**Hand-over note: visit to a greenhouse equipment dealer**

The dealer supplies pepper growers and sets up each machine for the house it goes to. Growers want people out of the spray mist. They need a remote-controlled electric four-wheel vehicle that straddles one crop row and sprays. At harvest the spraying equipment comes off and the vehicle carries fruit. He takes 60 a year.

**The house**
- Rows are 1,370 mm apart, with wheels running mid-path. Other houses have 1,350 to 1,450 mm; the dealer sets this once per site.
- Plants reach 900 mm wide and 1,000 mm high.
- Doors are 1.9 m wide and 2.0 m high. The headland for turning is 3.0 m wide. Ramps reach 10 degrees.
- The transfer trolley takes 300 kg, with the tank empty.

**Spraying**
- Treat both sides of the straddled row, and the next row on each side from above. The height over the next rows must adjust by 250 mm as plants grow.
- Carry at least 70 litres.
- Whatever reaches over the next rows will hit roof posts at walking pace and must survive. One person stows it without tools.

**Carrying**
- 200 kg of fruit, in nine 600 x 400 mm crates in one layer.

**Running**
- At least 3 km/h, and two hours' spraying on a charge. The growers' overnight chargers are 48 V.
- Electrics to IP54, in spray and damp.
- An emergency stop within reach at the front and the rear. It must hold on the ramp with the power off, yet roll by hand when dead.

**Our side**
We are a tube and sheet-metal welding shop with a small machine room. We can take on dedicated tooling for one item at most, and two fitters do the final assembly.

The designer's answer:

**What the rows leave free**

Two rows 1,370 mm apart with 900 mm of leaf leave a 470 mm path. Wheels, drives, batteries and electrics must stand in it, because the deck above has to be clear for crates. So this is a portal: four legs at 550 mm from the row's middle, wheels at 685 mm, and flat boxes on the legs' side frames. Putting the batteries on the deck would take crate space.

Tank and fruit aren't meant to ride together, but someone may load the deck with the spraying equipment still on. So I size for 240 kg of vehicle, 84 kg of liquid and 200 kg of fruit: 524 kg. The tank's middle lies 370 mm behind the front axle, and the fruit would stand behind the tank, some 430 mm behind the vehicle's middle. So a rear wheel carries (240/2 + 84 x 0.27 + 200 x 0.81)/2 = 152 kg, about 1,500 N.

**Turning in three metres**

Steered wheels would need a pivot and an actuator at each leg, inside the path. I steer by skidding, which turns the vehicle about its own middle. The furthest deck corner sweeps a 2.56 m circle.

The price is scrub. At a friction of 0.7, an average wheel needs 1,285 N x 0.7 x 0.25 m = 225 N m. A rear wheel is pushed sideways by 1,050 N.

**A drive in each wheel**

One motor a side with a chain would need a guarded run of 1,380 mm at leaf height. Instead each leg carries its own drive:

- A 2.5 N m motor, an 80:1 planetary reducer and 90 per cent efficiency give 180 N m rated. The reducer's 400 N m limit covers the 360 N m peak.
- A 10-degree ramp asks 56 N m for the climb and about 48 for soft ground. The turn's 225 N m lies between rated and peak, so it is allowed for seconds only.
- 3,000 rpm through 80:1 on a 500 mm tyre gives 3.5 km/h.
- A 3 N m spring brake on the motor shaft holds 240 N m at the wheel. A quarter-turn lever releases it for pushing.

The housings are turned from 6061 slugs, with the stepped bore of each cut in one chucking. Castings would need tools. The hub is C45, with a hobbed spline. One double-row 3208 bearing carries the wheel, its middle 14 mm from the tyre's centre line.

**Legs that follow the row spacing**

A welded portal would fix the track. I weld two side frames and clamp them under the deck's cross beams, with four M10 bolts and two 8 mm plates at each leg. The right frame can slide 95 mm in and 195 mm out before its plates meet a deck tube; the deck lies 85 mm to the right, so most of the adjustment is on that side.

The sideways push bends the leg. Just below the gussets the moment is 1,050 N x 1.092 m + 1,500 N x 0.135 m = 1,350 N m. A 50 x 50 x 3 tube has a modulus of 7.9 cm³, so it sees 170 MPa against the 355 of S355. The cross beam, of the same tube, sees up to (1,050 N x 1.175 m + 1,500 N x 0.195 m) / 7.9 cm³ = 193 MPa at the clamp's inner edge.

The clamp needs 7.8 kN from each bolt on the pulled side. 25 N m of torque gives about 12.5 kN, or some 10 kN after the nylon lock nut's own drag. I go no higher, since the plates bridge the tube. A torque wrench may leave a quarter less, 7.5 kN, so the clamp isn't shown to stay shut: thicker plates must allow more torque.

At the foot, the wheel's moment is about 500 N m at the drive's seat; I take 530 to cover fruit that stands 120 mm further back. The 8 mm plate alone would see 216 MPa even if its full 230 mm width worked, and the load leaves through a 50 mm leg. A folded 6 mm rib therefore runs from the leg's foot down both sides of the drive. Plate and rib are S355.

**A deck for crates, not for people**

Nine crates need 1,200 x 1,800 mm. The deck is 1,500 x 1,940, with 1,442 x 1,882 inside the rail feet. Five lengthwise 30 x 30 tubes carry 2 mm aluminium sheet; the middle and outer ones have 1.5 mm walls. Nine full crates load the middle tube with about 0.39 N/mm over a 1,380 mm span, which puts about 60 MPa in it. A 100 kg person at mid-span would put about 230 MPa in it, so nobody stands there. Somebody will step up all the same. S235 would have no margin left, so all five tubes are of S355, for a margin of 1.5, and the sheet must be tested under a foot. The two under the spray kit also bear about 55 kg each of it when full. With 1.5 mm walls they would keep only 1.2, so theirs are 2 mm: (338 + 100) N m / 1.81 cm³ = 242 MPa.

**Spraying one row from the side and two from above**

Three cone nozzles on an upright pipe behind each front leg treat the straddled row, at 490, 735 and 960 mm. Both pipes stand 725 mm from the row's middle, which leaves 157 mm between nozzle and full-width leaves; 85 mm further in, it would be only 72. The cones pass between and above the side frames' beams. A beam's far edge lies 77 mm from the tip and at least 80 mm off the axis, so cones of up to 90 degrees clear it. At 910 mm the beam would be 30 mm off the top nozzle's axis and clip its cone.

The next rows need a boom. A fixed one of 2,590 mm wouldn't pass the door, so two wings fold across the tank. Their nozzles stand 900 and 1,180 mm from the middle, with fans from straight down to 65 degrees outward.

Each wing turns on a 35 mm mast that slides 300 mm in a 40 mm post. A star knob clamps it. A spring plunger adds 60 N of drag against 35 N of weight, so a slack knob doesn't drop the boom.

A rigid wing would bend on a roof post. A 140 N sprung ball, 44 mm from the pivot, holds mine with about 9 N m, friction included, so it yields at 10 N on the tip. From the spread position it can swing 70 degrees one way and fold fully the other.

**Liquid**

Ten nozzles at 0.4 l/min take 4 l/min. The pump gives 6 at 3 bar; the other 2 stir the tank through a jet.

The tank gets our one tool, a rotational mould. In 5 mm polyethylene it weighs about 6 kg; welded 1.5 mm stainless would weigh about 16. The frame around it is 304 tube, held to the deck by four M8 bolts.

**Power, stops and cables**

Four 12 V, 32 Ah lead batteries in series give 48 V and 1.54 kWh, two on each side. Stop buttons stand on the front left and rear right corners. They are wired in series ahead of the driver enables, the contactor and the pump relay, so either one cuts drive and pump, and the brakes fall in without software.

Cables enter the boxes from below. Those to the deck run up beside the legs, and the two that link the boxes cross in a duct under the deck, out of the leaves. Cables and hose between the right frame and the deck are cut 80 mm longer than the model draws them, for the widest rows.

**Building and servicing**

At 60 a year the frame is sawn tube and laser-cut plate, welded and then powder coated. The boxes are folded sheet. The order is:

1. Clamp and square the side frames.
2. Bolt on the drives, plug them in, fit the wheels.
3. Rivet the deck sheets; add stops and rails.
4. Hang the boxes, lay the cables, connect the batteries last.
5. Fit the nozzle pipes and the spray kit.

A drive comes off as a unit, with eight bolts and one plug. The spray kit leaves after four bolts, the drain union, one hose and one plug. The plug goes down through its 28 mm hole, whose grommet is split, and hangs in a clip under the deck. The drain hose's end, with its elbow, hangs in another.

**Check against the brief**

- Row spacing 1,350 to 1,450 mm: met by the clamps, whose range is wider. Their bolt heads lie under the riveted deck sheet and must be held from below with a flat spanner.
- Plants 900 x 1,000 mm: met. The gap is 1,003 mm at the narrowest spacing, and 1,150 mm high over the plants.
- Door: met, 1,639 mm wide (1,689 at the widest spacing) and 1,811 high with the boom lowered.
- Headland: 2.56 m with the boom folded, about the vehicle's middle. A full tank moves the turn's centre forward, and 275 mm would use up the 3.0 m, so the shift must be worked out. To be tested with the boom spread: the left tip then sweeps 2 x √(1.34² + 0.54²) = 2.89 m (2.96 at the widest spacing). With the tank over the front axle it would be 3.27 m. The 2.89 m leave 55 mm a side (20 at the widest spacing) if the vehicle turns exactly about its middle, so the turn must be tried with a full tank; until then the wings must be folded before a turn.
- 300 kg empty: to be tested by weighing; the estimate is 240 kg.
- Straddled row: to be tested for evenness. Set to 80 degrees, the cones are 263 mm wide on full-width leaves, against 245 mm at most between nozzles, and no beam cuts them. The lowest cone begins about 360 mm up on such leaves, so those below it get no direct spray, and what reaches them must be tested too. Unless the dealer says the plants are bare there, each pipe must go on below the lowest beam, with a fourth nozzle. It must then stand some 70 mm further back, clear of the front tyre, and the pump must give 0.8 l/min more.
- Next rows: to be tested for evenness. Height adjustment: met, 300 mm.
- 70 litres: met, about 84. The lid's middle lies 650 mm behind the deck's front edge and 1.6 m up, so filling from the floor must be tried; nobody may climb on the deck for it.
- Post strike: yields at 10 N; to be tested at speed. Stowing without tools: met.
- 200 kg in nine crates: to be tested. In a loaded turn S235 would leave the legs a margin of 1.4 and the cross beams only 1.2, so both are of S355 tube, for 2.1 and 1.8. Those margins are against yield. Turns reverse the load, so the welds' fatigue must be worked out before release; S355 doesn't help there, longer gussets or heavier tube would. The crates fit if they stand 15 to 40 mm right of the deck's middle, clear of the hose tee that stays in the deck. The spray kit's loose plug and drain elbow hang under the deck; a 16 mm hole, enough for the cable, would keep the 24 mm plug on top, among the crates.
- 3 km/h: met, 3.5. Ramp: met, driving and holding.
- Two hours: to be tested. At 3 km/h and 10 per cent rolling resistance, 324 kg takes 265 W at the wheels, or some 380 W from the batteries at 70 per cent efficiency. Pump, brakes and controls add about 140 W, which makes 1.04 of 1.54 kWh. At the 15 per cent of soft ground it is 1.4 kWh, which is tight. Turns and ageing come on top, so two hours aren't shown there; larger batteries are needed, or the dealer's word that the paths are firm.
- 48 V charging: met for chargers of about 5 A, which refill 32 Ah overnight. The socket's branch is fused at 7.5 A, so a stronger charger would blow it. The dealer must tell us the chargers' current; above about 6 A for hours on end the fuse must be heavier, and above 10 A the leads and the socket too.
- IP54: missed by the battery cases. Their lids' corners are open, and their 4 mm drains admit the 1 mm test wire. They need gasketed lids and membrane vents. The rest is to be tested.
- Stops at both ends: met. Rolling by hand: possible, but it turns the gears; effort to be tested.
- Remote control: the receiver is on the left rail, but the hand transmitter isn't in the model yet; it must be chosen and its range tested.

design.py (build123d, millimetres) builds the pieces and their assembly, and ends with product, the parts list, where each made piece names the folder of its shop programs. Its other words: bodies: what moves as one, the first standing still; joins: how the copies of a body hold; joints: a tree, each at 0 in the pose drawn; stops: copies that meet at the end of a range; couples: gears, screws, belts and cables; followers: pushed along until they touch; rolls: how it runs on the floor; cables: drawn only; order: each copy with the way it comes from, and how far; show: about six seconds of the product at work; along: threaded on before the wire is fixed; carries: the load of its use; yearly: how many are made in a year; spec: the ratings, loads, sizes and flows of such a product; drives: what moves each axis; tools: tool points with their payload. Part 1 of 4:

FILE: design.py
"""Greenhouse crop spraying vehicle: a four-wheel electric straddle carrier with a removable spray kit.

x runs across the vehicle, y from the tank end (the front) to the rear, z up.
"""
import functools
import math

from build123d import *


# ---------------------------------------------------------------- stance
TYRE_D, TYRE_W, LUGS, LUG_PHASE = 500, 130, 14, 6.5
AXLE_Z = TYRE_D / 2
TRACK = 1370
LEG_X, LEG_Y = 550, 690
SIDES = (-1, 1)                                     # left, right
CORNERS = [(sx, sy) for sx in SIDES for sy in (-1, 1)]

# ---------------------------------------------------------------- tubes: width, height, wall, corner radius
LEG_TUBE = (50, 50, 3, 5)
BEAM_TUBE = (40, 40, 1.5, 3)
DECK_TUBE = (30, 30, 1.5, 3)
KIT_JOIST_TUBE = (30, 30, 2, 3)                     # these bear the spray kit too
POST_TUBE = (40, 40, 2, 3)
MAST_TUBE = (35, 35, 3, 5)
WING_TUBE = (30, 30, 1.5, 3)
BASE_TUBE = (20, 20, 1.5, 2.5)
CRADLE_TUBE = (40, 20, 1.5, 2.5)
LEG, BEAM, DECK_BAR, POST, MAST, WING, BASE = (t[0] for t in (LEG_TUBE, BEAM_TUBE, DECK_TUBE, POST_TUBE, MAST_TUBE, WING_TUBE, BASE_TUBE))
VENT_D, CAP_T = 4, 2

# ---------------------------------------------------------------- deck and rails
DECK_W, DECK_L, DECK_X, DECK_Z = 1500, 1940, 85, 1230   # DECK_X: the right side frame is set in by twice this
SHEET_T, SHEET_INSET, SEAM_GAP = 2, 3, 0.5
DECK_TOP = DECK_Z + SHEET_T
DECK_UNDER = DECK_Z - DECK_BAR
CROSS_UNDER = DECK_UNDER - LEG
CROSS_L = DECK_W - 2 * CAP_T
JOIST_L = DECK_L - 2 * DECK_BAR
EDGE_X, EDGE_Y = (DECK_W - DECK_BAR) / 2, (DECK_L - DECK_BAR) / 2
RIVET_D, RIVET_HOLE, SEAM_RIVET = 4, 4.2, 7.5
SHEET_RIVET_HOLE, SHEET_BOLT_HOLE = 4.5, 11         # the frame is drilled in one jig after welding; these take up what is left
RIVET_Y = [320 * (k - 2.5) for k in range(6)]
SLEEVE_D, SLEEVE_WALL = 14, 2.5                     # at each screw, welded through the tube and dressed flush
DUCT_Y, DUCT_L = 614, 900                           # the cables cross under the deck in it
RAIL_D, RAIL_WALL, RAIL_BEND, RAIL_Z = 22, 1.5, 66, 1478
END_RAIL_X, END_POST_X, SIDE_RAIL_Y = 695, 380, 890
FOOT_D, FOOT_T, FOOT_L, FOOT_PLUG = 28, 3, 20, 18.6
RAIL_H = RAIL_Z - DECK_TOP - FOOT_T
COPE_LAND = 5                                       # the saddle's horns end this far under the rail's middle
STOPS_AT = [(DECK_X + s * 660, s * 905) for s in SIDES]     # a stop button on a corner of each end, at hand height

# ---------------------------------------------------------------- side frames
CLAMP, CLAMP_T, CLAMP_PITCH = (120, 90), 8, (90, 62)    # the bolts pass close by the cross beam
LEG_FOOT = 345
LEG_L = CROSS_UNDER - CLAMP_T - LEG_FOOT
BEAM_Z = (370, 610, 860)
BEAM_L = 2 * LEG_Y - LEG
BEAM_OUT = LEG_X + BEAM / 2
PLATE_T, PLATE_R, PLATE_TOP, PLATE_HALF, PLATE_CHAMFER = 8, 105, 190, 120, 45
GUSSET_W, GUSSET_H, GUSSET_T = 30, 50, 4
# A folded rib under each leg's foot takes the wheel's moment, 530 N m in a loaded turn, round both sides of the drive
RIB_T, RIB_FOLD, RIB_ANGLE, RIB_L, RIB_LAND, RIB_TOE, RIB_DRAIN = 6, 32, 50, 95, 10, 8, 8
HANGER_W, HANGER_T, HANGER_Y, HANGER_Z = 40, 4, 140, (350, 685)
STUD_D, STUD_L = 8, 16                              # the boxes hang on pressed studs
LANCE_X, LANCE_Y, LANCE_Z = 725, -468, (425, 1000)
LANCE_D, LANCE_WALL, LANCE_PORT = 16, 1.5, 5
NOZZLE_Z = (490, 735, 960)                          # their cones pass between and above the side beams
CLIP_T, CLIP_REACH, BRACKET_W, BRACKET_T, BRACKET_END = 2, 20, 30, 4, 12

# ---------------------------------------------------------------- wheel drive: z runs outward from the wheel plate
DRIVE_X = LEG_X - LEG / 2
DRIVE_D, PILOT_D, CHAMBER_D, STATOR_D, RING_D = 148, 70, 118, 100, 110
DRIVE_PCD, CASE_PCD, SHIELD_PCD, RING_PCD, BRAKE_PCD, ENCODER_PCD = 134, 136, 109, 96, 62, 52
WHEEL_PCD, RIM_PILOT = 100, 60                      # wheel face: 4 x M12 on PCD 100, pilot 60
SLIP, TIGHT, SEAT, BREAK = 0.06, 0.02, 0.01, 0.5    # play of a spigot, grip of a pressed piece and of a bearing (m5), lead-in
BOND = 0.1                                          # play of a bonded seat
HOUSING_Z, BRAKE_Z, SHIELD_Z, STEP_Z, STACK_Z, STACK_END, WALL_Z = 6, 14, 38, 50, 63, 88, 93
WAIST_Z, FLANGE_Z, CASE_Z, RING_Z, RING_END = 54, 88, 100, 107, 149
RING_BORE, PILOT_END, SUN_END = 82, 109, 120        # the reducer's ring is centred by its bore on the housing's pilot
RING_DOWEL, RING_DOWEL_HOLE, RING_DOWEL_SUNK = 6, 5.97, 8
BEARING_Z, SEAL_END, HUB_Z, RIM_Z = 159, 197, 201, 213
REAR_BEARING, FRONT_BEARING = (15, 32, 9, 20.4), (17, 35, 10, 22.8)     # 6002, 6003: bore, outside, width, inner ring
WHEEL_BEARING = (40, 80, 30.2, 54)                                      # 3208
BEARING_END = BEARING_Z + WHEEL_BEARING[2]
NUT_D, NUT_W, THREAD_START = 56, 12, 145.5          # lock nut GUK 8, M40 x 1.5
SEAL = (50, 72, 7)
WAVE, WAVE_ROOM = (29.5, 34.5, 0.4), 1.5            # wave spring behind the 6003: bore, outside, thickness; its fitted height
SIDE_FLAT, PLUG_Z, PLUG_THREAD, RELEASE_Z, RELEASE_THREAD = 72, 25, 20, 32, 12  # the socket on one flat, the brake's hand release on the other
WINDOW_AT, WINDOW_D = (0, -44), 14                  # the stator's three leads come straight out through the end shield
STUB_D, STUB_FLAT, ROTOR_SEAT, SHAFT_START = 12, 5, 20, 10.5
MAGNET_D, MAGNET_T, MAGNET_Z = 6, 3, 4.5
# Involute spline JIS D 2001, 35 x 26 x 1.25: 85 MPa on its flanks at peak torque; the hob cuts its root deeper
SPLINE_M, SPLINE_TEETH, SPLINE_SHIFT, SPLINE_ANGLE, SPLINE_PLAY = 1.25, 26, 0.8, 20, 0.04
SPLINE_D, SPLINE_BORE, SPLINE_Z, AXLE_NECK = 34.75, (32.5, 35.4), (121, 132.5), 30
SPLINE_ROOT = SPLINE_M * (SPLINE_TEETH + 2 * SPLINE_SHIFT - 2.5)
BOARD_T, ENCODER_D, BRAKE_D, RIM_T = 1.6, 60, 72, 4
LEAD_R, LEAD_Z, BRAKE_LEAD_ANGLE = 27, 5, 120       # the mouths of the encoder board's sockets
CORD, GROOVE_W, GROOVE_DEPTH = 2, 2.65, 1.55
COVER_GROOVE, HOUSING_GROOVE = HOUSING_Z + 2.2, CASE_Z + 2.2
CIRCLIP_GROOVE_D, CIRCLIP_T = 83.5, 2.5                                 # DIN 472 80 x 2.5
RELIEF_W, RELIEF_D = 3.15, 37.6
RATIO = 80
# Turned pieces: (from z, diameter) step by step, then the last z.
COVER_OUT = [(-12, PILOT_D - 0.3), (0, DRIVE_D), (HOUSING_Z, CHAMBER_D - SLIP), 13]
COVER_IN = [(-4, 42), (0, ENCODER_D + 2), (2, 108), 13]
HOUSING_OUT = [(HOUSING_Z, DRIVE_D), (CASE_Z, RING_D - SLIP), (RING_Z, RING_BORE - SLIP), PILOT_END]
HOUSING_IN = [(HOUSING_Z, CHAMBER_D), (STEP_Z, STATOR_D), (STACK_END, 96), (WALL_Z, FRONT_BEARING[1]), (WALL_Z + FRONT_BEARING[2] + WAVE_ROOM, 29), PILOT_END]
WAIST_D = 120
SHIELD_OUT = [(SHIELD_Z, CHAMBER_D - SLIP), STEP_Z]
SHIELD_IN = [(SHIELD_Z, 27), (STEP_Z - REAR_BEARING[2], REAR_BEARING[1]), STEP_Z]
CASE_OUT = [(CASE_Z, DRIVE_D), (CASE_Z + 10, 120), (RING_END + 7, 96), SEAL_END + 2]
CASE_IN = [(CASE_Z, RING_D), (RING_END + 2, WHEEL_BEARING[1]), (BEARING_END, SEAL[1]), (SEAL_END, SEAL[0] + 2), SEAL_END + 2]
SHAFT_OUT = [(SHAFT_START, STUB_D - 0.03), (SHIELD_Z, REAR_BEARING[0] + SEAT), (STEP_Z, 18), (STACK_Z - 1, ROTOR_SEAT + 2 * TIGHT), (STACK_END, 22),
             (WALL_Z, FRONT_BEARING[0] + SEAT), (RING_Z - 2, STUB_D - 0.03), SUN_END - 1]
HOLDER_OUT = [(MAGNET_Z, 9), (SHAFT_START, MAGNET_D + 0.05), SHAFT_START + MAGNET_T - 0.2]
SHAFT_FLATS = [(SHAFT_START, SHIELD_Z - 1), (PILOT_END - 1, SUN_END - 1)]
HUB_OUT = [(SPLINE_Z[0], SPLINE_D), (THREAD_START, WHEEL_BEARING[0]), (BEARING_Z + RELIEF_W, WHEEL_BEARING[0] + SEAT), (BEARING_END, SEAL[0]),
           (HUB_Z, 124), (RIM_Z, RIM_PILOT - 0.2), RIM_Z + 8]
HUB_IN = [(BEARING_Z + 8, 25), (HUB_Z + 8, 48), HUB_OUT[-1]]

# ---------------------------------------------------------------- control box: x along, y up, z out from its back
BOX_L, BOX_H, BOX_D, BOX_T, BOX_LIP, BOX_Z = 480, 280, 205, 1.2, 22, 500
BOX_X = BEAM_OUT + HANGER_T
LIP_GAP, RELIEF = 0.3, 1.5
GASKET_T, COVER_T = 4, 1.5                          # the foam is drawn free; the cover squeezes it to 2.8
SCREW_INSET, COVER_NUT = 13, (5, 7.1, 4)            # pressed standoffs (thread, outside, length) set the gasket's squeeze
SHELL_SCREWS = [(x, s * (BOX_H / 2 - SCREW_INSET)) for x in (-200, 0, 200) for s in SIDES]
COVER_SCREWS = SHELL_SCREWS + [(s * (BOX_L / 2 - SCREW_INSET), 0) for s in SIDES]
SWITCH_AT, SWITCH_HOLE, SWITCH_PLATE = (60, 60), 22.3, 64                # 22 mm panel cut-out of IEC 60947-5-1
BOX_BOLTS = [(x, y) for x in (-HANGER_Y, HANGER_Y) for y in (-75, 75)]
# Glands in the floor: x, z, thread
BOX_GLANDS = {"drive": [(-200, 50, 20), (200, 50, 20)], "stop": [(100, 74, 12)], "battery": [(-45, 90, 16), (45, 165, 16)],
              "control": [(-90, 140, 16), (90, 140, 16)], "power": [(0, 115, 20)]}
SOCKET_HOLE, SOCKET_DEPTH = (-160, 165, 20), 24     # for the charging socket on the right, the breather on the left
PANEL_L, PANEL_H, PANEL_T, PANEL_POST = 420, 220, 3, (6, 8.7, 16)       # on four standoffs pressed into the box's back
PANEL_BOLTS = [(200 * sx, 58 * sy) for sx, sy in CORNERS]
PANEL_Z = PANEL_POST[2] + PANEL_T
DRIVER_Y, BLOCK_Y, BAY_X, BAY_PITCH, BLOCK_PITCH = 55, -75, 155, 96, 224
DRIVER_HOLES = [(x, y) for x in (-94, 94) for y in (-35, 35)]
FUSES_AT, FUSES_PITCH = (-BAY_X, 86), 88
# Both panels are alike; the left one has no use for the last four nuts.
PANEL_NUTS = ([(x, DRIVER_Y + y) for x, y in DRIVER_HOLES] + [(s * BLOCK_PITCH / 2, BLOCK_Y) for s in SIDES]
              + [(sx * BAY_X, sy * BAY_PITCH / 2) for sx, sy in CORNERS] + [(FUSES_AT[0] + s * FUSES_PITCH / 2, FUSES_AT[1]) for s in SIDES])
CONTROLLER_W, CONTROLLER_H, STANDOFF_L, STANDOFF_D = 90, 100, 12, 4.2
CONTROLLER_HOLES = [(40 * sx, 45 * sy) for sx, sy in CORNERS]
SUPPLY_PLUG, OUTPUT_PLUG, SIGNAL_PLUG, PLUG_H = (-24, -41), (18, -41), (18, 41), 9

# ---------------------------------------------------------------- battery case and tray: z up from their undersides
TRAY_W, TRAY_H, TRAY_T, TRAY_BOLT_Z = 216, 48, 2, 25
TRAY_Z = BOX_Z + BOX_H / 2
PACK_W, PACK_L, PACK_H, PACK_X = 170, 320, 220, 699
TRAY_PLAY = 3                                       # for bends and powder; the case is screwed to the tray's front wall only
TRAY_L = PACK_L + 2 * TRAY_T + TRAY_PLAY
PACK_Z = TRAY_Z + TRAY_T
LID_SKIRT, LID_PLAY, LID_SCREW_Z = 20, 0.3, 209
LID_Z = PACK_H + BOX_T + 0.4                        # the lid rests on its bends
PACK_SCREW_X, PACK_SCREW_Z, HANDLE_Z, HANDLE_PITCH, PACK_GLAND_Z = 55, 25, 160, 96, 185
BATTERY, BATTERY_X, POLE_Y = (77, 267, 170), 38.6, 112                  # 6-EVF-32 block
MAT_T, MAT_W, MAT_L, NEST_T, HOLD_Y, HOLD_W, HOLD_T = 3, 167, 314, 5, 143, 36, 5
BATTERY_TOP = BOX_T + MAT_T + BATTERY[2]
PACK_FUSE, PACK_FUSE_TAPS = (32, 60, 20), [(0, 22), (0, -22)]           # a covered fuse holder on the clamp, in each pair's link

# ---------------------------------------------------------------- spray kit: about its own middle
KIT_X, KIT_Y, POST_X, POST_Y = -45, -320, 425, 200
STRIP_W, STRIP_T, KIT_BOLT_Y = 50, 5, 130
KIT_Z = DECK_TOP + STRIP_T
HINGE_POST_L, REST_POST_L, SIDE_BAR_Z = 400, 400, 1620
STRAP_X, STRAP_W, STRAP_T = 200, 38, 1.5
TANK_L, TANK_W, TANK_H, TANK_WALL = 800, 420, 305, 5
TANK_Z = KIT_Z + BASE
TANK_SIDE_R, TANK_END_R, TANK_FOOT_H, TANK_FOOT_W = 70, 42, 12, 110
SUMP_W = 270                                        # a sump joins both feet, so that all runs to the drain
GRIP_R, GRIP_DEPTH, GRIP_Z = 50, 58, 178
SADDLE_X, SADDLE_Z, SADDLE_RAMP = (30, 158), 268, 23
NECK_X, NECK_D, NECK_H, NECK_R = -77, 134, 38, 7
NECK_PITCH, THREAD_H, THREAD_Z = 8, 3, 8            # a moulded thread, 140 over its crests
PUMP_Y, PUMP_AXIS, PUMP_FEET = -50, 40, [(x, y) for x in (62, 122) for y in (-42, 42)]
SUCTION_AT, REGULATOR_AT, DRAIN_AT = (-158, 100), (280, -40), (-100, 95)
PORT_D, PORT_L, PORT_HOLE, FLANGE_D, FLANGE_T = 24, 18, 32, 44, 3       # spin-welded bosses, M24 x 1.5
DRAIN_D, DRAIN_THREAD, DRAIN_L, HAND_HOLE = 25, 30, 19, 80              # its union is undone through the deck when the kit comes off
DRAIN_HOSE = (12, 16, 21)                                               # bore, tail and hose: 16 mm (5/8 inch)
COCK_AT, COCK_DROP, COCK_EARS, COCK_PLATE = (-600, -340), 22, 24, (78, 64)      # the drain cock, under the deck's left side
PAD_D, PAD_H, PAD_TAP = 22, 9, 7.5                                      # blind spin-welded pads under the pump
JET_Z, JET_D = 25, 2.5                                                  # the return jet, over the tank's floor
BOSS_D, BOSS_L, KNOB_Z, STOP_SCREW_Z, KNOB_GAP = 22, 10, 1555, 1580, 3.5
PLUNGER_D, PLUNGER_L = 16, 24                                           # both spring plungers, M16 x 1.5
DRAG_BOSS_D, DRAG_Z = 25, 1612                                          # 150 N on the mast give 60 N of drag, against 35 N of weight
LIFT, SLOT_W, MAST_Z = 300, 10.5, (1240, 1643)
HINGE_T, HINGE_R, LOBE_R = 6, 54, 66
SPREAD, BREAK_BACK = 180, 250                                           # degrees from folded: at work, and where a struck wing ends
PIN_D, PIN_SPIGOT, PIN_THREAD, END_FLOAT, WASHER_T = 20, 18, 16, 0.3, 2.5
BUSH_D, BUSH_L, BUSH_FLANGE_D, BUSH_FLANGE = 24, 12, 28, 2
WING_Z = MAST_Z[1] + HINGE_T + BUSH_FLANGE
BLOCK_X, DETENT_R, DETENT_D, BALL_D = (-18, 72), 44, 7, 10              # 140 N on the ball hold 9 N m: the wing gives way at 10 N on its tip
BALL_RISE = math.sqrt(BALL_D ** 2 - DETENT_D ** 2) / 2                  # the ball's middle over the plate, as it lies in a detent
DOWEL_R, DOWEL_D, DOWEL_HOLE = 60, 8, 7.97
WING_END, WING_TIE = 868, 150
BOOM_NOZZLE_X, BOOM_HOSE_Y = (900, 1180), 26                            # spread, from the wheels' middle: outside deck and boxes
WING_NOZZLES = [[x - POST_X - s * KIT_X for x in BOOM_NOZZLE_X] for s in SIDES]
PIN_TOP = HINGE_T + 2 * BUSH_FLANGE + WING + END_FLOAT
PIN_OUT = [(0, PIN_SPIGOT - 0.1), (HINGE_T, PIN_D - 0.2), (PIN_TOP, 10), PIN_TOP + PIN_THREAD]
BUSH_OUT = [(-BUSH_L, BUSH_D + 0.08), (0, BUSH_FLANGE_D), BUSH_FLANGE]
BUSH_IN = [(-BUSH_L, PIN_D), BUSH_FLANGE]
PIN_RELIEF, PIN_RELIEF_D, FINE_BREAK = 2.5, 7.8, 0.3
KIT_PLATE_T, KIT_BEND, TAPPED_T = 3, 4, 4
VALVE_Y, SHELF_Z, SHELF_L, SHELF_W, VALVE_SCREWS = -290, 1725, 190, 70, (40, 160)
VALVE_AXIS, BALL_X = 38, 160
SOLENOID_Y, SOLENOID_PLATE, SOLENOID_TAPS = -215, (160, 66), [(55, 0), (131, 25)]
RELAY_PLATE, RELAY_X, RELAY_Z, RELAY_EARS = (155, 200), 105, 1412, [(-43, -88), (43, 88)]
RECEIVER_Y, RECEIVER_PLATE, RECEIVER_PITCH = -740, (130, 45), 112
RECEIVER_PLUG, RECEIVER_EAR = 10, -10
TEE_AT, RECEIVER_HOLE, KIT_HOLE, GROMMET_D = (-516, LANCE_Y), (-620.5, -868), (290, -62), 16
PLUG_GROMMET_D = 28                                                     # the kit's plug goes through its hole
HOSE_BORE, TAIL_D, HOSE_D, TAIL_L = 7, 10, 13, 24                       # tails for 10 mm (3/8 inch) hose
HOSE_CLIP_T, HOSE_CLIP_REACH = 1, 14
HOSE_CLIP_Y = TEE_AT[1] - HOSE_CLIP_REACH
STOW_W, STOW_H = 26, 24                                                 # clips for the drain hose's end and the plug, while the kit is off
STOWS_AT = [(KIT_X - POST_X, -20), (KIT_X + POST_X, 80)]
TIE_W, TIE_T, TIE_Y, TIE_Z, RISER = 5, 1.2, 400, (500, 740, 980), 38    # cable ties; cables rise this far from a leg's middle

# ---------------------------------------------------------------- standard sizes
CLEAR = {3: 3.4, 4: 4.5, 5: 5.5, 6: 6.6, 8: 9, 10: 11, 12: 13}
PITCH = {3: 0.5, 4: 0.7, 5: 0.8, 6: 1, 8: 1.25, 10: 1.5, 12: 1.75}
CLINCH = {4: (5.4, 7.9, 2), 5: (6.4, 8.7, 2), 6: (8.7, 11, 4)}          # hole, body, height
WELD_NUT = {6: (8, 11, 5), 8: (10.5, 14, 6.5)}                          # DIN 929: hole, across flats, height
GLAND = {12: (15, 16.7, 22, 5), 16: (19, 21.2, 25, 8), 20: (24, 26, 28, 13)}    # across flats, cap, height, cable
LOCK_NUT = {12: (17, 5), 16: (22, 5), 20: (26, 6)}                      # across flats, height
GLAND_PLAY = 0.3

UP, DOWN, RIGHT, LEFT, REAR, FRONT = (0, 0, 1), (0, 0, -1), (1, 0, 0), (-1, 0, 0), (0, 1, 0), (0, -1, 0)
BASED = (Align.CENTER, Align.CENTER, Align.MIN)


def circle_of(pcd, count, first=0):
    return [(pcd / 2 * math.cos(a), pcd / 2 * math.sin(a)) for a in (math.radians(first + 360 * k / count) for k in range(count))]


DRIVE_BOLTS, CASE_BOLTS, RING_BOLTS = circle_of(DRIVE_PCD, 8, 22.5), circle_of(CASE_PCD, 6, 30), circle_of(RING_PCD, 8)
SHIELD_BOLTS, BRAKE_BOLTS, ENCODER_BOLTS, WHEEL_BOLTS = circle_of(SHIELD_PCD, 4, 45), circle_of(BRAKE_PCD, 3), circle_of(ENCODER_PCD, 3, 60), circle_of(WHEEL_PCD, 4, 45)
RING_DOWEL_AT = circle_of(RING_PCD, 1, 22.5)[0]
DRIVE_TAP, SHIELD_TAP, RING_TAP, ENCODER_TAP = 19, 10, 9, 6     # depths of blind threads
END_RAIL_HOLES = (-END_RAIL_X, -END_POST_X, END_POST_X, END_RAIL_X)
SIDE_RAIL_HOLES = (-SIDE_RAIL_Y, 0, SIDE_RAIL_Y)
RAIL_FEET = [(DECK_X + x, s * EDGE_Y) for s in SIDES for x in END_RAIL_HOLES] + [(DECK_X + s * EDGE_X, y) for s in SIDES for y in SIDE_RAIL_HOLES]
KIT_BOLTS = [(KIT_X + sx * POST_X, KIT_Y + sy * KIT_BOLT_Y) for sx, sy in CORNERS]
RIVETS = [(DECK_X + s * EDGE_X, y) for s in SIDES for y in RIVET_Y] + [(KIT_X + s * SEAM_RIVET, y) for s in SIDES for y in RIVET_Y]
KIT_RIVETS = [(KIT_X + s * POST_X, y) for s in SIDES for y in RIVET_Y]


# ================================================================ features that many pieces share
def at(point, z=UP, x=None):
    """A place whose z (and x) point the given ways."""
    return Location(Plane(origin=point, z_dir=z, x_dir=x or (REAR if abs(Vector(z).X) > 0.9 else RIGHT)))


def upright(point, z):
    """A place whose z points the given level way and whose y points up."""
    return at(point, z, Vector(UP).cross(Vector(z)))


def tube_section(w, h, wall, r):
    with BuildSketch() as section:
        RectangleRounded(w, h, r)
        RectangleRounded(w - 2 * wall, h - 2 * wall, r - wall, mode=Mode.SUBTRACT)
    return section.sketch


def outline(points, plane=Plane.XZ):
    with BuildSketch(plane) as sketch:
        with BuildLine():
            Polyline(*points, close=True)
        make_face()
    return sketch.sketch


def contour(steps, inside=False, edge=BREAK):
    """The (radius, z) line of a stepped diameter, with a lead-in on each standing edge."""
    ends = [z for z, _ in steps[1:-1]] + [steps[-1]]
    radii, way, line = [d / 2 for _, d in steps[:-1]], 1 if inside else -1, []
    for k, ((z0, _), z1, r) in enumerate(zip(steps, ends, radii)):
        rise = [way * (radii[n] - r) if 0 <= n < len(radii) else math.inf for n in (k - 1, k + 1)]
        c0, c1 = (min(edge, h) if h > 0.1 else 0 for h in rise)
        line += [(r + way * c0, z0), (r, z0 + c0), (r, z1 - c1), (r + way * c1, z1)]
    return [p for k, p in enumerate(line) if k == 0 or math.dist(p, line[k - 1]) > 1e-6]


def half_section(outside, inside=None, edge=BREAK):
    """What a turned piece is revolved from; a bore that starts inside the piece is blind."""
    line, z0, z1 = contour(outside, edge=edge), outside[0][0], outside[-1]
    if not inside:
        return outline([(0, z0), *line, (0, z1)])
    bore = contour(inside, True, edge)
    if inside[0][0] > z0:
        bore = [(0, z0), (0, inside[0][0]), (inside[0][1] / 2, inside[0][0]), *bore[2:]]
    return outline([*line, *bore[::-1]])


def ring_section(d0, d1, z, width):
    return outline([(d0 / 2, z), (d1 / 2, z), (d1 / 2, z + width), (d0 / 2, z + width)])


def rod(point, way, d, length, mode=Mode.ADD):
    with Locations(at(point, way)):
        Cylinder(d / 2, length, align=BASED, mode=mode)


def bore(point, way, d, depth):
    rod(point, way, d, depth, Mode.SUBTRACT)


def bores(points, z, way, d, depth):
    with Locations(*[at((x, y, z), way) for x, y in points]):
        Cylinder(d / 2, depth, align=BASED, mode=Mode.SUBTRACT)


def blind_threads(points, z, way, d, depth):
    """Tapped to depth, drilled two pitches further."""
    bores(points, z, way, d, depth)
    bores(points, z, way, d - PITCH[d], depth + 2 * PITCH[d])


def block(x, y, z, radius=0, mode=Mode.ADD):
    """A box between the given limits, with round upright edges."""
    with BuildSketch(Plane.XY.offset(z[0])) as plan:
        with Locations((sum(x) / 2, sum(y) / 2)):
            RectangleRounded(x[1] - x[0], y[1] - y[0], radius) if radius else Rectangle(x[1] - x[0], y[1] - y[0])
    extrude(plan.sketch, z[1] - z[0], mode=mode)


def hexagon(across, z, height, mode=Mode.ADD):
    with BuildSketch(Plane.XY.offset(z)) as plan:
        RegularPolygon(across / 2, 6, major_radius=False)
    extrude(plan.sketch, height, mode=mode)


def hose_tail(point, way, length=TAIL_L, size=(HOSE_BORE, TAIL_D, HOSE_D)):
    """A barbed tail, bored through, in the nut that clamps the hose on it."""
    (bore_r, r, hose_r), seat = (d / 2 for d in size), length - 18
    nut = [(r, 0), (r, seat - 2), (hose_r + 1, seat - 2), (hose_r + 1, length), (hose_r, length), (hose_r, seat), (r - 0.4, seat)]
    barbs = [p for k in (2, 1) for p in ((r - 0.4, length - 6 * k), (r + 0.5, length - 6 * k))]
    place = Plane(at(point, way))
    revolve(outline([(bore_r, 0), *nut, *barbs, (r - 0.6, length), (bore_r, length)], Plane(place.origin, place.x_dir, -place.y_dir)), Axis(point, way))


def folded(points, t, plane, radius=None):
    """The section of a folded sheet: its outer corners, turning left; the inner radius is one thickness, if none is given."""
    radius = radius or t
    ways = [(Vector(b) - Vector(a)).normalized() for a, b in zip(points, points[1:])]
    normals = [Vector(-w.Y, w.X) * t for w in ways]
    shifts = [normals[0], *((a + b) / (1 + a.dot(b) / t ** 2) for a, b in zip(normals, normals[1:])), normals[-1]]
    outer, inner = [Vector(p) for p in points], [Vector(p) + s for p, s in zip(points, shifts)]
    with BuildSketch(plane) as section:
        with BuildLine():
            FilletPolyline(*outer, radius=radius + t)
            FilletPolyline(*inner, radius=radius)
            Line(outer[0], inner[0])
            Line(outer[-1], inner[-1])
        make_face()
    return section.sketch


def channel(width, height, t, plane):
    return folded([(-width / 2, height), (-width / 2, 0), (width / 2, 0), (width / 2, height)], t, plane)


# ================================================================ side frames
def make_leg():
    with BuildPart() as leg:
        extrude(tube_section(*LEG_TUBE), LEG_L)
    return leg.part


def make_side_beam():
    with BuildPart() as beam:
        extrude(tube_section(*BEAM_TUBE), BEAM_L / 2, both=True)
        bore((0, -BEAM / 2, 0), REAR, VENT_D, BEAM / 2)     # vent and drain
    return beam.part


def make_wheel_plate():
    with BuildPart() as plate:
        with BuildSketch() as shield:
            with BuildLine():
                shoulder = PLATE_TOP - PLATE_CHAMFER
                Polyline((PLATE_R, 0), (PLATE_HALF, shoulder), (PLATE_HALF - PLATE_CHAMFER, PLATE_TOP),
                         (PLATE_CHAMFER - PLATE_HALF, PLATE_TOP), (-PLATE_HALF, shoulder), (-PLATE_R, 0))
                ThreePointArc((-PLATE_R, 0), (0, -PLATE_R), (PLATE_R, 0))
            make_face()
            fillet(shield.vertices().filter_by(lambda v: v.Y > 1), 20)
            Circle(PILOT_D / 2, mode=Mode.SUBTRACT)
            with Locations(*DRIVE_BOLTS):
                Circle(CLEAR[8] / 2, mode=Mode.SUBTRACT)
        extrude(amount=PLATE_T)
    return plate.part


def make_wheel_rib():
    """Its flat top closes the leg's foot; z runs outward from the wheel plate."""
    folds = [Vector(s * RIB_FOLD, 0) for s in SIDES]
    ways = [Vector(s * math.cos(math.radians(RIB_ANGLE)), -math.sin(math.radians(RIB_ANGLE))) for s in SIDES]
    ends = [fold + way * RIB_L for fold, way in zip(folds, ways)]
    with BuildPart() as rib:
        extrude(folded([ends[1], folds[1], folds[0], ends[0]], RIB_T, Plane.XY), LEG, dir=UP)
        for end, way in zip(ends, ways):
            split(bisect_by=Plane(end + Vector(UP) * RIB_TOE, z_dir=way * (LEG - RIB_TOE) + Vector(UP) * (RIB_L - RIB_LAND)), keep=Keep.BOTTOM)
        bore((0, 0, LEG / 2), FRONT, RIB_DRAIN, RIB_T)
    return rib.part


def make_clamp_plate():
    """One is welded on the leg, one lies on the cross beam; slackened, they let the track be set."""
    with BuildPart() as plate:
        with BuildSketch():
            RectangleRounded(*CLAMP, 10)
            with GridLocations(*CLAMP_PITCH, 2, 2):
                Circle(CLEAR[10] / 2, mode=Mode.SUBTRACT)
        extrude(amount=CLAMP_T)
    return plate.part


def make_gusset():
    snipe, toe = 6, 5
    with BuildPart() as gusset:
        extrude(outline([(snipe, 0), (0, -snipe), (0, -GUSSET_H), (toe, -GUSSET_H), (GUSSET_W, -toe), (GUSSET_W, 0)], Plane.XY), GUSSET_T, dir=UP)
    return gusset.part


HANGER_STUDS = [(0, BOX_Z + y - HANGER_Z[0]) for y in sorted({y for _, y in BOX_BOLTS})]
HANGER_NUTS = [(0, TRAY_Z + TRAY_BOLT_Z - HANGER_Z[0])]


def make_box_hanger():
    with BuildPart() as hanger:
        block((-HANGER_W / 2, HANGER_W / 2), (0, HANGER_Z[1] - HANGER_Z[0]), (0, HANGER_T), 4)
        bores(HANGER_NUTS, 0, UP, WELD_NUT[8][0], HANGER_T)
        bores(HANGER_STUDS, 0, UP, STUD_D, HANGER_T)
    return hanger.part


CLIP_HOLE = LANCE_X - CLIP_REACH - BEAM_OUT


def make_lance_bracket():
    with BuildPart() as bracket:
        with BuildSketch() as plan:
            Rectangle(CLIP_HOLE + BRACKET_END, BRACKET_W, align=(Align.MIN, Align.CENTER))
            fillet(plan.vertices().group_by(Axis.X)[-1], 5)
        extrude(amount=BRACKET_T)
        bore((CLIP_HOLE, 0, 0), UP, WELD_NUT[6][0], BRACKET_T)
    return bracket.part


# ================================================================ deck and rails; tubes lie along z with y up
def make_cross_beam():
    with BuildPart() as beam:
        extrude(tube_section(*LEG_TUBE), CROSS_L / 2, both=True)
        bore((0, -LEG / 2, 0), REAR, VENT_D, LEG / 2)       # vent and drain
    return beam.part


def tube_cap(tube):
    half = tube[0] / 2 - 1
    with BuildPart() as cap:
        block((-half, half), (-half, half), (0, CAP_T), tube[3] - 1)
    return cap.part


def make_beam_cap():
    return tube_cap(LEG_TUBE)


def deck_tube(length, bolts=(), rivets=(), clips=(), mitred=False, section=DECK_TUBE):
    """The bolts' sleeves go through both walls, rivets (x, z) through the top one, clips through the lower; a mitred tube's long side is +x."""
    half = DECK_BAR / 2
    with BuildPart() as tube:
        extrude(tube_section(*section), length / 2, both=True)
        if mitred:
            for s in SIDES:
                split(bisect_by=Plane((0, 0, s * (length / 2 - half)), z_dir=(1, 0, -s)))
        for z in bolts:
            bore((0, half, z), FRONT, SLEEVE_D, DECK_BAR)
        for z in clips:
            bore((0, -half, z), REAR, RIVET_HOLE, half)
        for x, z in rivets:
            bore((x, half, z), FRONT, RIVET_HOLE, half)
    return tube.part


JOIST_BOLTS = [KIT_Y + s * KIT_BOLT_Y for s in SIDES]
SIDE_RIVETS = JOIST_RIVETS = [(0, y) for y in RIVET_Y]
SEAM_RIVETS = [(s * SEAM_RIVET, y) for s in SIDES for y in RIVET_Y]


def make_deck_side():
    return deck_tube(DECK_L, SIDE_RAIL_HOLES, SIDE_RIVETS, mitred=True)


def make_deck_end():
    return deck_tube(DECK_W, END_RAIL_HOLES, mitred=True)


def make_kit_joist():
    return deck_tube(JOIST_L, JOIST_BOLTS, JOIST_RIVETS, [HOSE_CLIP_Y, *(y for _, y in STOWS_AT)], section=KIT_JOIST_TUBE)


def make_seam_joist():
    return deck_tube(JOIST_L, rivets=SEAM_RIVETS, clips=[HOSE_CLIP_Y])


def make_deck_sleeve():
    with BuildPart() as sleeve:
        revolve(ring_section(SLEEVE_D - 2 * SLEEVE_WALL, SLEEVE_D, 0, DECK_BAR), Axis.Z)
    return sleeve.part


def make_cable_duct():
    return deck_tube(DUCT_L)


def make_duct_bush():
    inside = DECK_BAR / 2 - DECK_TUBE[2] + 0.02
    with BuildPart() as bush:
        block((-DECK_BAR / 2, DECK_BAR / 2), (-DECK_BAR / 2, DECK_BAR / 2), (0, 3), 3)
        block((-inside, inside), (-inside, inside), (-10, 0), 1.5)
        block((1 - inside, inside - 1), (1 - inside, inside - 1), (-10, 3), 3, Mode.SUBTRACT)
    return bush.part


def make_cable_tie(tube, *cables):
    """Round a tube and the cables at its lower corner; x points out of the vehicle."""
    half, r = tube[0] / 2 - tube[3], tube[3]
    with BuildPart() as tie:
        for grow, mode in ((r + TIE_T, Mode.ADD), (r, Mode.SUBTRACT)):
            with BuildSketch():
                Polygon((half, half), (-half, half), (-half, -half), *cables, align=None)
                offset(amount=grow)
            extrude(amount=TIE_W / 2, both=True, mode=mode)
    return tie.part


def deck_sheet(x0, x1):
    holes = [*((p, SHEET_BOLT_HOLE) for p in RAIL_FEET + KIT_BOLTS), *((p, SHEET_RIVET_HOLE) for p in RIVETS + KIT_RIVETS), *((p, SWITCH_HOLE) for p in STOPS_AT),
             (TEE_AT, 16 + GLAND_PLAY), (RECEIVER_HOLE, GROMMET_D), (KIT_HOLE, PLUG_GROMMET_D), ((KIT_X + DRAIN_AT[0], KIT_Y + DRAIN_AT[1]), HAND_HOLE)]
    with BuildPart() as sheet:
        with BuildSketch():
            with Locations(((x0 + x1) / 2, 0)):
                RectangleRounded(x1 - x0, DECK_L - 2 * SHEET_INSET, 3)
            for point, d in holes:
                if x0 < point[0] < x1:
                    with Locations(point):
                        Circle(d / 2, mode=Mode.SUBTRACT)
        extrude(amount=SHEET_T)
    return sheet.part


def make_left_deck_sheet():
    return deck_sheet(DECK_X - DECK_W / 2 + SHEET_INSET, KIT_X - SEAM_GAP / 2)


def make_right_deck_sheet():
    return deck_sheet(KIT_X + SEAM_GAP / 2, DECK_X + DECK_W / 2 - SHEET_INSET)


def rail_hoop(half):
    with BuildPart() as rail:
        with BuildLine() as path:
            FilletPolyline((-half, 0, 0), (-half, 0, RAIL_H), (half, 0, RAIL_H), (half, 0, 0), radius=RAIL_BEND)
        with BuildSketch(Plane((-half, 0, 0))):
            Circle(RAIL_D / 2)
            Circle(RAIL_D / 2 - RAIL_WALL, mode=Mode.SUBTRACT)
        sweep(path=path.wire())
    return rail.part


def make_end_rail():
    return rail_hoop(END_RAIL_X)


def make_side_rail():
    return rail_hoop(SIDE_RAIL_Y)


def make_rail_post():
    with BuildPart() as post:
        with BuildSketch():
            Circle(RAIL_D / 2)
            Circle(RAIL_D / 2 - RAIL_WALL, mode=Mode.SUBTRACT)
        extrude(amount=RAIL_H - COPE_LAND)
        bore((-RAIL_D, 0, RAIL_H), RIGHT, RAIL_D, 2 * RAIL_D)
    return post.part


FOOT_OUT = [(0, FOOT_D), (FOOT_T, FOOT_PLUG), FOOT_L]


def make_rail_foot():
    with BuildPart() as foot:
        revolve(half_section(FOOT_OUT), Axis.Z)
        bore((0, 0, 0), UP, 8, FOOT_L)
    return foot.part


# ================================================================ wheel drive
def make_drive_cover():
    spigot = CHAMBER_D - SLIP
    with BuildPart() as cover:
        revolve(half_section(COVER_OUT, COVER_IN), Axis.Z)
        revolve(ring_section(spigot - 2 * GROOVE_DEPTH, spigot + 1, COVER_GROOVE, GROOVE_W), Axis.Z, mode=Mode.SUBTRACT)
        bores(DRIVE_BOLTS, 0, UP, CLEAR[8], HOUSING_Z)
        blind_threads(ENCODER_BOLTS, 0, DOWN, 3, ENCODER_TAP)
    return cover.part


SIDE_PORTS = [(1, PLUG_Z, PLUG_THREAD), (-1, RELEASE_Z, RELEASE_THREAD)]


def make_drive_housing():
    spigot = RING_D - SLIP
    with BuildPart() as housing:
        revolve(half_section(HOUSING_OUT, HOUSING_IN), Axis.Z)
        revolve(ring_section(WAIST_D, DRIVE_D + 1, WAIST_Z, FLANGE_Z - WAIST_Z), Axis.Z, mode=Mode.SUBTRACT)
        revolve(ring_section(spigot - 2 * GROOVE_DEPTH, spigot + 1, HOUSING_GROOVE, GROOVE_W), Axis.Z, mode=Mode.SUBTRACT)
        blind_threads(DRIVE_BOLTS, HOUSING_Z, UP, 8, DRIVE_TAP)
        blind_threads(SHIELD_BOLTS, STEP_Z, UP, 4, SHIELD_TAP)
        blind_threads(RING_BOLTS, RING_Z, DOWN, 5, RING_TAP)
        bores(CASE_BOLTS, CASE_Z, DOWN, 6, CASE_Z - FLANGE_Z)
        bore((*RING_DOWEL_AT, RING_Z), DOWN, RING_DOWEL_HOLE, RING_DOWEL_SUNK)
        bore((*RING_DOWEL_AT, RING_Z), DOWN, RING_DOWEL - 0.2, RING_DOWEL_SUNK + 1)
        for s, z, d in SIDE_PORTS:
            block(sorted((s * SIDE_FLAT, s * DRIVE_D)), (-DRIVE_D, DRIVE_D), (0, WAIST_Z), mode=Mode.SUBTRACT)
            bore((s * SIDE_FLAT, 0, z), (-s, 0, 0), d, 20)
    return housing.part


def make_end_shield():
    with BuildPart() as shield:
        revolve(half_section(SHIELD_OUT, SHIELD_IN), Axis.Z)
        bores(SHIELD_BOLTS, SHIELD_Z, UP, CLEAR[4], STEP_Z - SHIELD_Z)
        bores(BRAKE_BOLTS, SHIELD_Z, UP, 4, STEP_Z - SHIELD_Z)
        bores([WINDOW_AT], SHIELD_Z, UP, WINDOW_D, STEP_Z - SHIELD_Z)
    return shield.part


def make_gear_case():
    with BuildPart() as case:
        revolve(half_section(CASE_OUT, CASE_IN), Axis.Z)
        revolve(ring_section(WHEEL_BEARING[1] - 1, CIRCLIP_GROOVE_D, BEARING_Z - GROOVE_W, GROOVE_W), Axis.Z, mode=Mode.SUBTRACT)
        bores(CASE_BOLTS, CASE_Z, UP, CLEAR[6], CASE_OUT[1][0] - CASE_Z)
    return case.part


def make_rotor_shaft():
    with BuildPart() as shaft:
        revolve(half_section(SHAFT_OUT), Axis.Z)
        for span in SHAFT_FLATS:
            block((STUB_FLAT, STUB_D), (-STUB_D, STUB_D), span, mode=Mode.SUBTRACT)
        bore((0, 0, SHAFT_START), UP, MAGNET_D + BOND, MAGNET_T)
    return shaft.part


def make_magnet_holder():
    """It keeps the encoder's magnet clear of the steel shaft, which would short its field."""
    with BuildPart() as holder:
        revolve(half_section(HOLDER_OUT, edge=FINE_BREAK), Axis.Z)
        bore((0, 0, MAGNET_Z), UP, MAGNET_D + BOND, MAGNET_T)
    return holder.part


def make_wave_spring():
    (inside, outside, t), grid = WAVE, range(-18, 19, 6)
    rise = (WAVE_ROOM + 0.2 - t) / 2
    waves = Face.make_surface_from_array_of_points([[(x, y, (WAVE_ROOM - t) / 2 + rise * ((complex(x, y) * 2 / outside) ** 3).real) for x in grid] for y in grid])
    with BuildPart() as spring:
        extrude(waves, t, dir=UP)
        revolve(ring_section(inside, outside, -1, WAVE_ROOM + 2), Axis.Z, mode=Mode.INTERSECT)
    return spring.part


def spline_section(root_d, tip_d, thicker, z):
    """Involute teeth, the first on +x; thicker is added to each on the pitch circle."""
    angle, pitch_d = math.radians(SPLINE_ANGLE), SPLINE_M * SPLINE_TEETH
    tooth = SPLINE_M * (math.pi / 2 + 2 * SPLINE_SHIFT * math.tan(angle)) + thicker

    def flank(k, side, d):
        here = math.acos(pitch_d * math.cos(angle) / d)
        half = tooth / pitch_d + math.tan(angle) - angle - math.tan(here) + here
        return circle_of(d, 1, 360 * k / SPLINE_TEETH + side * math.degrees(half))[0]

    diameters = (root_d, (root_d + tip_d) / 2, tip_d)
    with BuildSketch(Plane.XY.offset(z)) as section:
        with BuildLine():
            for k in range(SPLINE_TEETH):
                for side in SIDES:
                    ThreePointArc(*[flank(k, side, d) for d in diameters])
                RadiusArc(flank(k, 1, tip_d), flank(k, -1, tip_d), tip_d / 2)
                RadiusArc(flank(k + 1, -1, root_d), flank(k, 1, root_d), root_d / 2)
        make_face()
    return section.sketch


def make_hub():
    """The neck behind the spline lets the hob run out."""
    start, end = SPLINE_Z
    with BuildPart(mode=Mode.PRIVATE) as gaps:
        rod((0, 0, start), UP, SPLINE_D + 0.2, end - start)
        extrude(spline_section(SPLINE_ROOT, SPLINE_D + 0.4, -SPLINE_PLAY, start), end - start, dir=UP, mode=Mode.SUBTRACT)
    with BuildPart() as hub:
        revolve(half_section(HUB_OUT, HUB_IN), Axis.Z)
        revolve(ring_section(AXLE_NECK, SPLINE_D + 1, end, THREAD_START - end), Axis.Z, mode=Mode.SUBTRACT)
        revolve(ring_section(RELIEF_D, WHEEL_BEARING[0] + 1, BEARING_Z, RELIEF_W), Axis.Z, mode=Mode.SUBTRACT)
        add(gaps.part, mode=Mode.SUBTRACT)
        bores(WHEEL_BOLTS, HUB_Z, UP, 12, RIM_Z - HUB_Z)
    return hub.part


def make_encoder_board():
    with BuildPart() as board:
        Cylinder(ENCODER_D / 2, BOARD_T, align=BASED)
        bores(ENCODER_BOLTS, 0, UP, 3.2, BOARD_T)
    return board.part


def ball_tracks(bore_d, outside, width, rows, play=0):
    with Locations(*[(0, 0, width * (k + 0.5) / rows) for k in range(rows)]):
        Torus((bore_d + outside) / 4, 0.14 * (outside - bore_d) + play, mode=Mode.SUBTRACT if play else Mode.ADD)


def make_inner_ring(bore_d, outside, width, shoulder, rows=1):
    with BuildPart() as ring:
        revolve(half_section([(0, shoulder), width], [(0, bore_d), width], 0.4), Axis.Z)
        ball_tracks(bore_d, outside, width, rows, 0.1)
    return ring.part


def make_outer_ring(bore_d, outside, width, shoulder, rows=1):
    """With its balls and seals, which lie back from the faces."""
    with BuildPart() as ring:
        revolve(half_section([(0, outside), width], [(0, shoulder + 0.1), width], 0.4), Axis.Z)
        for z in (0, width - 0.5):
            revolve(ring_section(shoulder, outside - (shoulder - bore_d), z, 0.5), Axis.Z, mode=Mode.SUBTRACT)
        ball_tracks(bore_d, outside, width, rows)
    return ring.part


def make_stator():
    """Connection ring, laminations and winding heads."""
    with BuildPart() as stator:
        revolve(half_section([(STEP_Z + 2, 94), (STACK_Z, STATOR_D - BOND), (STACK_END, 92), WALL_Z - 1],
                             [(STEP_Z + 2, 66), (STACK_Z, 61), (STACK_END, 66), WALL_Z - 1]), Axis.Z)
    return stator.part


def make_rotor():
    with BuildPart() as rotor:
        revolve(half_section([(STACK_Z, 60), STACK_END], [(STACK_Z, ROTOR_SEAT), STACK_END]), Axis.Z)
        bores(circle_of(38, 6), STACK_Z, UP, 10, STACK_END - STACK_Z)
    return rotor.part


def d_bore(z0, z1):
    with BuildSketch(Plane.XY.offset(z0)) as plan:
        Circle(STUB_D / 2)
        with Locations((STUB_FLAT + 0.03, 0)):
            Rectangle(STUB_D, STUB_D, align=(Align.MIN, Align.CENTER), mode=Mode.SUBTRACT)
    extrude(plan.sketch, z1 - z0, mode=Mode.SUBTRACT)


CAM_D, CAM_L, BUSH_HEAD, PORT_GRIP = 6, 7, 6, 10


def make_brake():
    """Coil, springs, armature and the steel counter plate."""
    with BuildPart() as brake:
        revolve(half_section([(BRAKE_Z, BRAKE_D), SHIELD_Z], [(BRAKE_Z, 16), (BRAKE_Z + 10, 23), (SHIELD_Z - 9, 52), (SHIELD_Z - 2, 20), SHIELD_Z]), Axis.Z)
        bores(BRAKE_BOLTS, BRAKE_Z, UP, CLEAR[4], SHIELD_Z - BRAKE_Z)
        bore((-BRAKE_D / 2, 0, RELEASE_Z), RIGHT, CAM_D + 0.4, CAM_L + 1)       # the cam's gap between armature and counter plate
    return brake.part


def make_brake_disc():
    with BuildPart() as disc:
        revolve(half_section([(BRAKE_Z + 11, 21), (SHIELD_Z - 8.8, 50), SHIELD_Z - 2.2]), Axis.Z)
        d_bore(BRAKE_Z, SHIELD_Z)
    return disc.part


def make_release_bush():
    """Seal, and a detent at each end of the quarter turn."""
    with BuildPart() as bush:
        hexagon(17, 0, BUSH_HEAD)
        rod((0, 0, 0), DOWN, RELEASE_THREAD, PORT_GRIP)
        bore((0, 0, BUSH_HEAD), DOWN, CAM_D + 0.1, BUSH_HEAD + PORT_GRIP)
        bore((0, 0, 0.9), UP, 10.2, 3.2)
    return bush.part


def make_release_lever():
    """A quarter turn sets the flat cam on edge, which lifts the brake's armature off the disc."""
    tip = BRAKE_D / 2 - CAM_L - SIDE_FLAT
    with BuildPart() as lever:
        rod((0, 0, tip), UP, CAM_D, BUSH_HEAD + 1 - tip)
        rod((0, 0, 1), UP, 10, 3)
        rod((0, 0, BUSH_HEAD + 0.2), UP, 14, 8)
        block((-3, 3), (-20, 20), (BUSH_HEAD + 3, BUSH_HEAD + 18), 2.5)
        for s in SIDES:
            block((-CAM_D, CAM_D), sorted((s * 2.3, s * CAM_D)), (tip, tip + CAM_L + 1), mode=Mode.SUBTRACT)
    return lever.part


COUPLING_D, COUPLING_Z, PLUG_L = 23, (8, 18), 60    # M23 x 1


def make_drive_socket():
    """The leads' crimped contacts are drawn out through its hole and snap in from behind."""
    with BuildPart() as socket:
        hexagon(25, 0, 4)
        revolve(half_section([(-PORT_GRIP, PLUG_THREAD), (0, 22), (COUPLING_Z[0], COUPLING_D), COUPLING_Z[1]]), Axis.Z)
    return socket.part


def make_drive_plug():
    with BuildPart() as plug:
        revolve(half_section([(COUPLING_Z[0], 27), (28, 24), (PLUG_L - 10, 20), PLUG_L]), Axis.Z)
        bore((0, 0, COUPLING_Z[0]), UP, COUPLING_D, COUPLING_Z[1] - COUPLING_Z[0])
    return plug.part


RING_HEAD_Z = RING_Z + 28


def make_reducer_ring():
    with BuildPart() as ring:
        revolve(half_section([(RING_Z, RING_D - 0.5), RING_END], [(RING_Z, RING_BORE), RING_END]), Axis.Z)
        bores(RING_BOLTS, RING_Z, UP, CLEAR[5], RING_END - RING_Z)
        bores(RING_BOLTS, RING_HEAD_Z, UP, 10, RING_END - RING_HEAD_Z)
        bore((*RING_DOWEL_AT, RING_Z), UP, RING_DOWEL + 0.1, RING_DOWEL_SUNK + 2)
    return ring.part


def make_reducer_sun():
    with BuildPart() as sun:
        revolve(half_section([(PILOT_END + 0.5, 20), SUN_END]), Axis.Z)
        d_bore(RING_Z, SUN_END)
    return sun.part


def make_reducer_carrier():
    """Both planet stages, with the splined output bore; the floor of the recess for the hub's nut lies on the hub's shoulder."""
    start, splined, free = PILOT_END + 0.5, SUN_END + 0.5, SPLINE_Z[1] + 2
    with BuildPart() as carrier:
        revolve(half_section([(start, RING_BORE - 1), RING_END],
                             [(start, 21), (splined, SPLINE_BORE[0]), (free, 36), (THREAD_START, NUT_D + 2), RING_END]), Axis.Z)
        extrude(spline_section(SPLINE_BORE[0] - 0.5, SPLINE_BORE[1], SPLINE_PLAY, splined), free - splined, dir=UP, mode=Mode.SUBTRACT)
    return carrier.part

def make_lock_nut():
    """Its nylon ring lies in the collar, away from the bearing."""
    start = BEARING_Z - NUT_W
    with BuildPart() as nut:
        revolve(half_section([(start, 50), (start + 3, NUT_D), (BEARING_Z - 1, 52), BEARING_Z], [(start, WHEEL_BEARING[0]), BEARING_Z]), Axis.Z)
        with PolarLocations(NUT_D / 2, 4):
            Box(5, 6, 2 * BEARING_Z, mode=Mode.SUBTRACT)
    return nut.part


def make_circlip():
    with BuildPart() as clip:
        revolve(ring_section(72, CIRCLIP_GROOVE_D, BEARING_Z - CIRCLIP_T, CIRCLIP_T), Axis.Z, 335)
    return clip.part


def make_lip_seal():
    (shaft, outside, width), z = SEAL, SEAL_END
    with BuildPart() as seal:
        revolve(outline([(outside / 2 + 0.02, z - width), (outside / 2 + 0.02, z - 1), (outside / 2 - 1, z), (shaft / 2 + 1, z), (shaft / 2 - 0.3, z - 4),
                         (shaft / 2 + 2.5, z - 5.5), (shaft / 2 + 3.5, z - 2), (outside / 2 - 2.5, z - 2), (outside / 2 - 2.5, z - width)]), Axis.Z)
    return seal.part


def make_o_ring(inside):
    with BuildPart() as ring:
        Torus((inside + CORD) / 2, CORD / 2)
    return ring.part


def make_rim():
    """3.50 x 10 drop-centre rim about the tyre's middle, with its pressed disc."""
    face = RIM_Z - (TRACK / 2 - DRIVE_X)
    hoop = [(114, 12), (126.5, 22), (126.5, 44.5), (139, 45), (143, 53), (140.5, 54), (137.5, 47.5), (124, 47), (124, 23), (111.5, 13)]
    with BuildPart() as rim:
        revolve(outline([*hoop, *[(r, -z) for r, z in hoop[::-1]]]), Axis.Z)
        revolve(outline([(RIM_PILOT / 2, face), (72, face), (82, face + 3), (104, face - 3), (121.5, face - 14), (121.5, 24), (124.5, 24), (124.5, face - 12),
                         (105, face), (82, face + 6.5), (71, face + RIM_T), (RIM_PILOT / 2, face + RIM_T)]), Axis.Z)
        bores(WHEEL_BOLTS, face, UP, CLEAR[12], RIM_T)
        rod((121, 0, 18), (-0.5, 0, 0.87), 8, 50)       # valve stem
    return rim.part


def make_tyre():
    """4.50-10 traction tyre: a hollow carcass and two staggered rows of chevron lugs."""
    top, half = TYRE_D / 2, TYRE_W / 2
    with BuildSketch(Plane.XZ) as tread:
        with BuildLine():
            ThreePointArc((top - 12, -half), (top, 0), (top - 12, half))
            Polyline((top - 12, half), (195, half - 5), (195, half - 10), (220, half - 18), (226, 0), (220, 18 - half), (195, 10 - half), (195, 5 - half), (top - 12, -half))
        make_face()
    with BuildPart() as lug:
        revolve(tread.sketch, Axis.Z)
        with BuildSketch(Plane.YZ):
            with BuildLine():
                ThreePointArc((-42, -4), (0, 28), (26, half + 1))
                Line((26, half + 1), (48, half + 1))
                ThreePointArc((48, half + 1), (20, 22), (-24, -10))
                Line((-24, -10), (-42, -4))
            make_face()
        extrude(amount=top + 1, mode=Mode.INTERSECT)
    with BuildPart() as tyre:
        with BuildSketch(Plane.XZ):
            with BuildLine():
                for s in SIDES:
                    Polyline((142, s * 34), (126.5, s * 34), (126.5, s * 44), (140, s * 44.5))
                    ThreePointArc((140, s * 44.5), (188, s * 61), (221, s * 49))
                    ThreePointArc((142, s * 34), (186, s * 54), (214, s * 44))
                ThreePointArc((221, -49), (232, 0), (221, 49))
                ThreePointArc((214, -44), (223, 0), (214, 44))
            make_face()
        revolve(axis=Axis.Z)
        with PolarLocations(0, LUGS, start_angle=LUG_PHASE):
            add(lug.part)
        with PolarLocations(0, LUGS, start_angle=LUG_PHASE + 180 / LUGS):
            add(lug.part.mirror(Plane.XY))
    return tyre.part


# ================================================================ control box
SHELL_L = BOX_L - 2 * BOX_T
TAB_HALF = BOX_H / 2 - BOX_LIP - LIP_GAP
RELIEF_DEPTH = 2 * BOX_T + RELIEF
GLAND_HOLES = [g for row in BOX_GLANDS.values() for g in row]
FLOOR_HOLES = [*GLAND_HOLES, SOCKET_HOLE]


def make_box_shell():
    h, lip = BOX_H / 2, BOX_H / 2 - BOX_LIP
    with BuildPart() as shell:
        extrude(folded([(-lip, BOX_D), (-h, BOX_D), (-h, 0), (h, 0), (h, BOX_D), (lip, BOX_D)], BOX_T, Plane.YZ), SHELL_L / 2, both=True)
        bores(BOX_BOLTS, 0, UP, CLEAR[8], BOX_T)
        bores(PANEL_BOLTS, 0, UP, PANEL_POST[1], BOX_T)
        bores(SHELL_SCREWS, BOX_D, DOWN, COVER_NUT[1], BOX_T)
        for x, z, d in FLOOR_HOLES:
            bore((x, -h, z), REAR, d + GLAND_PLAY, BOX_T)
    return shell.part


def make_box_end():
    """Its outer face is x = 0, its lip points to -x."""
    with BuildPart() as end:
        with BuildSketch(Plane.YZ.offset(-BOX_T)):
            RectangleRounded(BOX_H, BOX_D, 2 * BOX_T, align=(Align.CENTER, Align.MIN))
            with Locations((0, BOX_D)):
                Rectangle(2 * (TAB_HALF + RELIEF), 2 * RELIEF_DEPTH, mode=Mode.SUBTRACT)
        extrude(amount=BOX_T)
        extrude(folded([(0, BOX_D - RELIEF_DEPTH), (0, BOX_D), (-BOX_LIP, BOX_D)], BOX_T, Plane.XZ), TAB_HALF, both=True)
        bore((-SCREW_INSET, 0, BOX_D), DOWN, COVER_NUT[1], BOX_T)
    return end.part
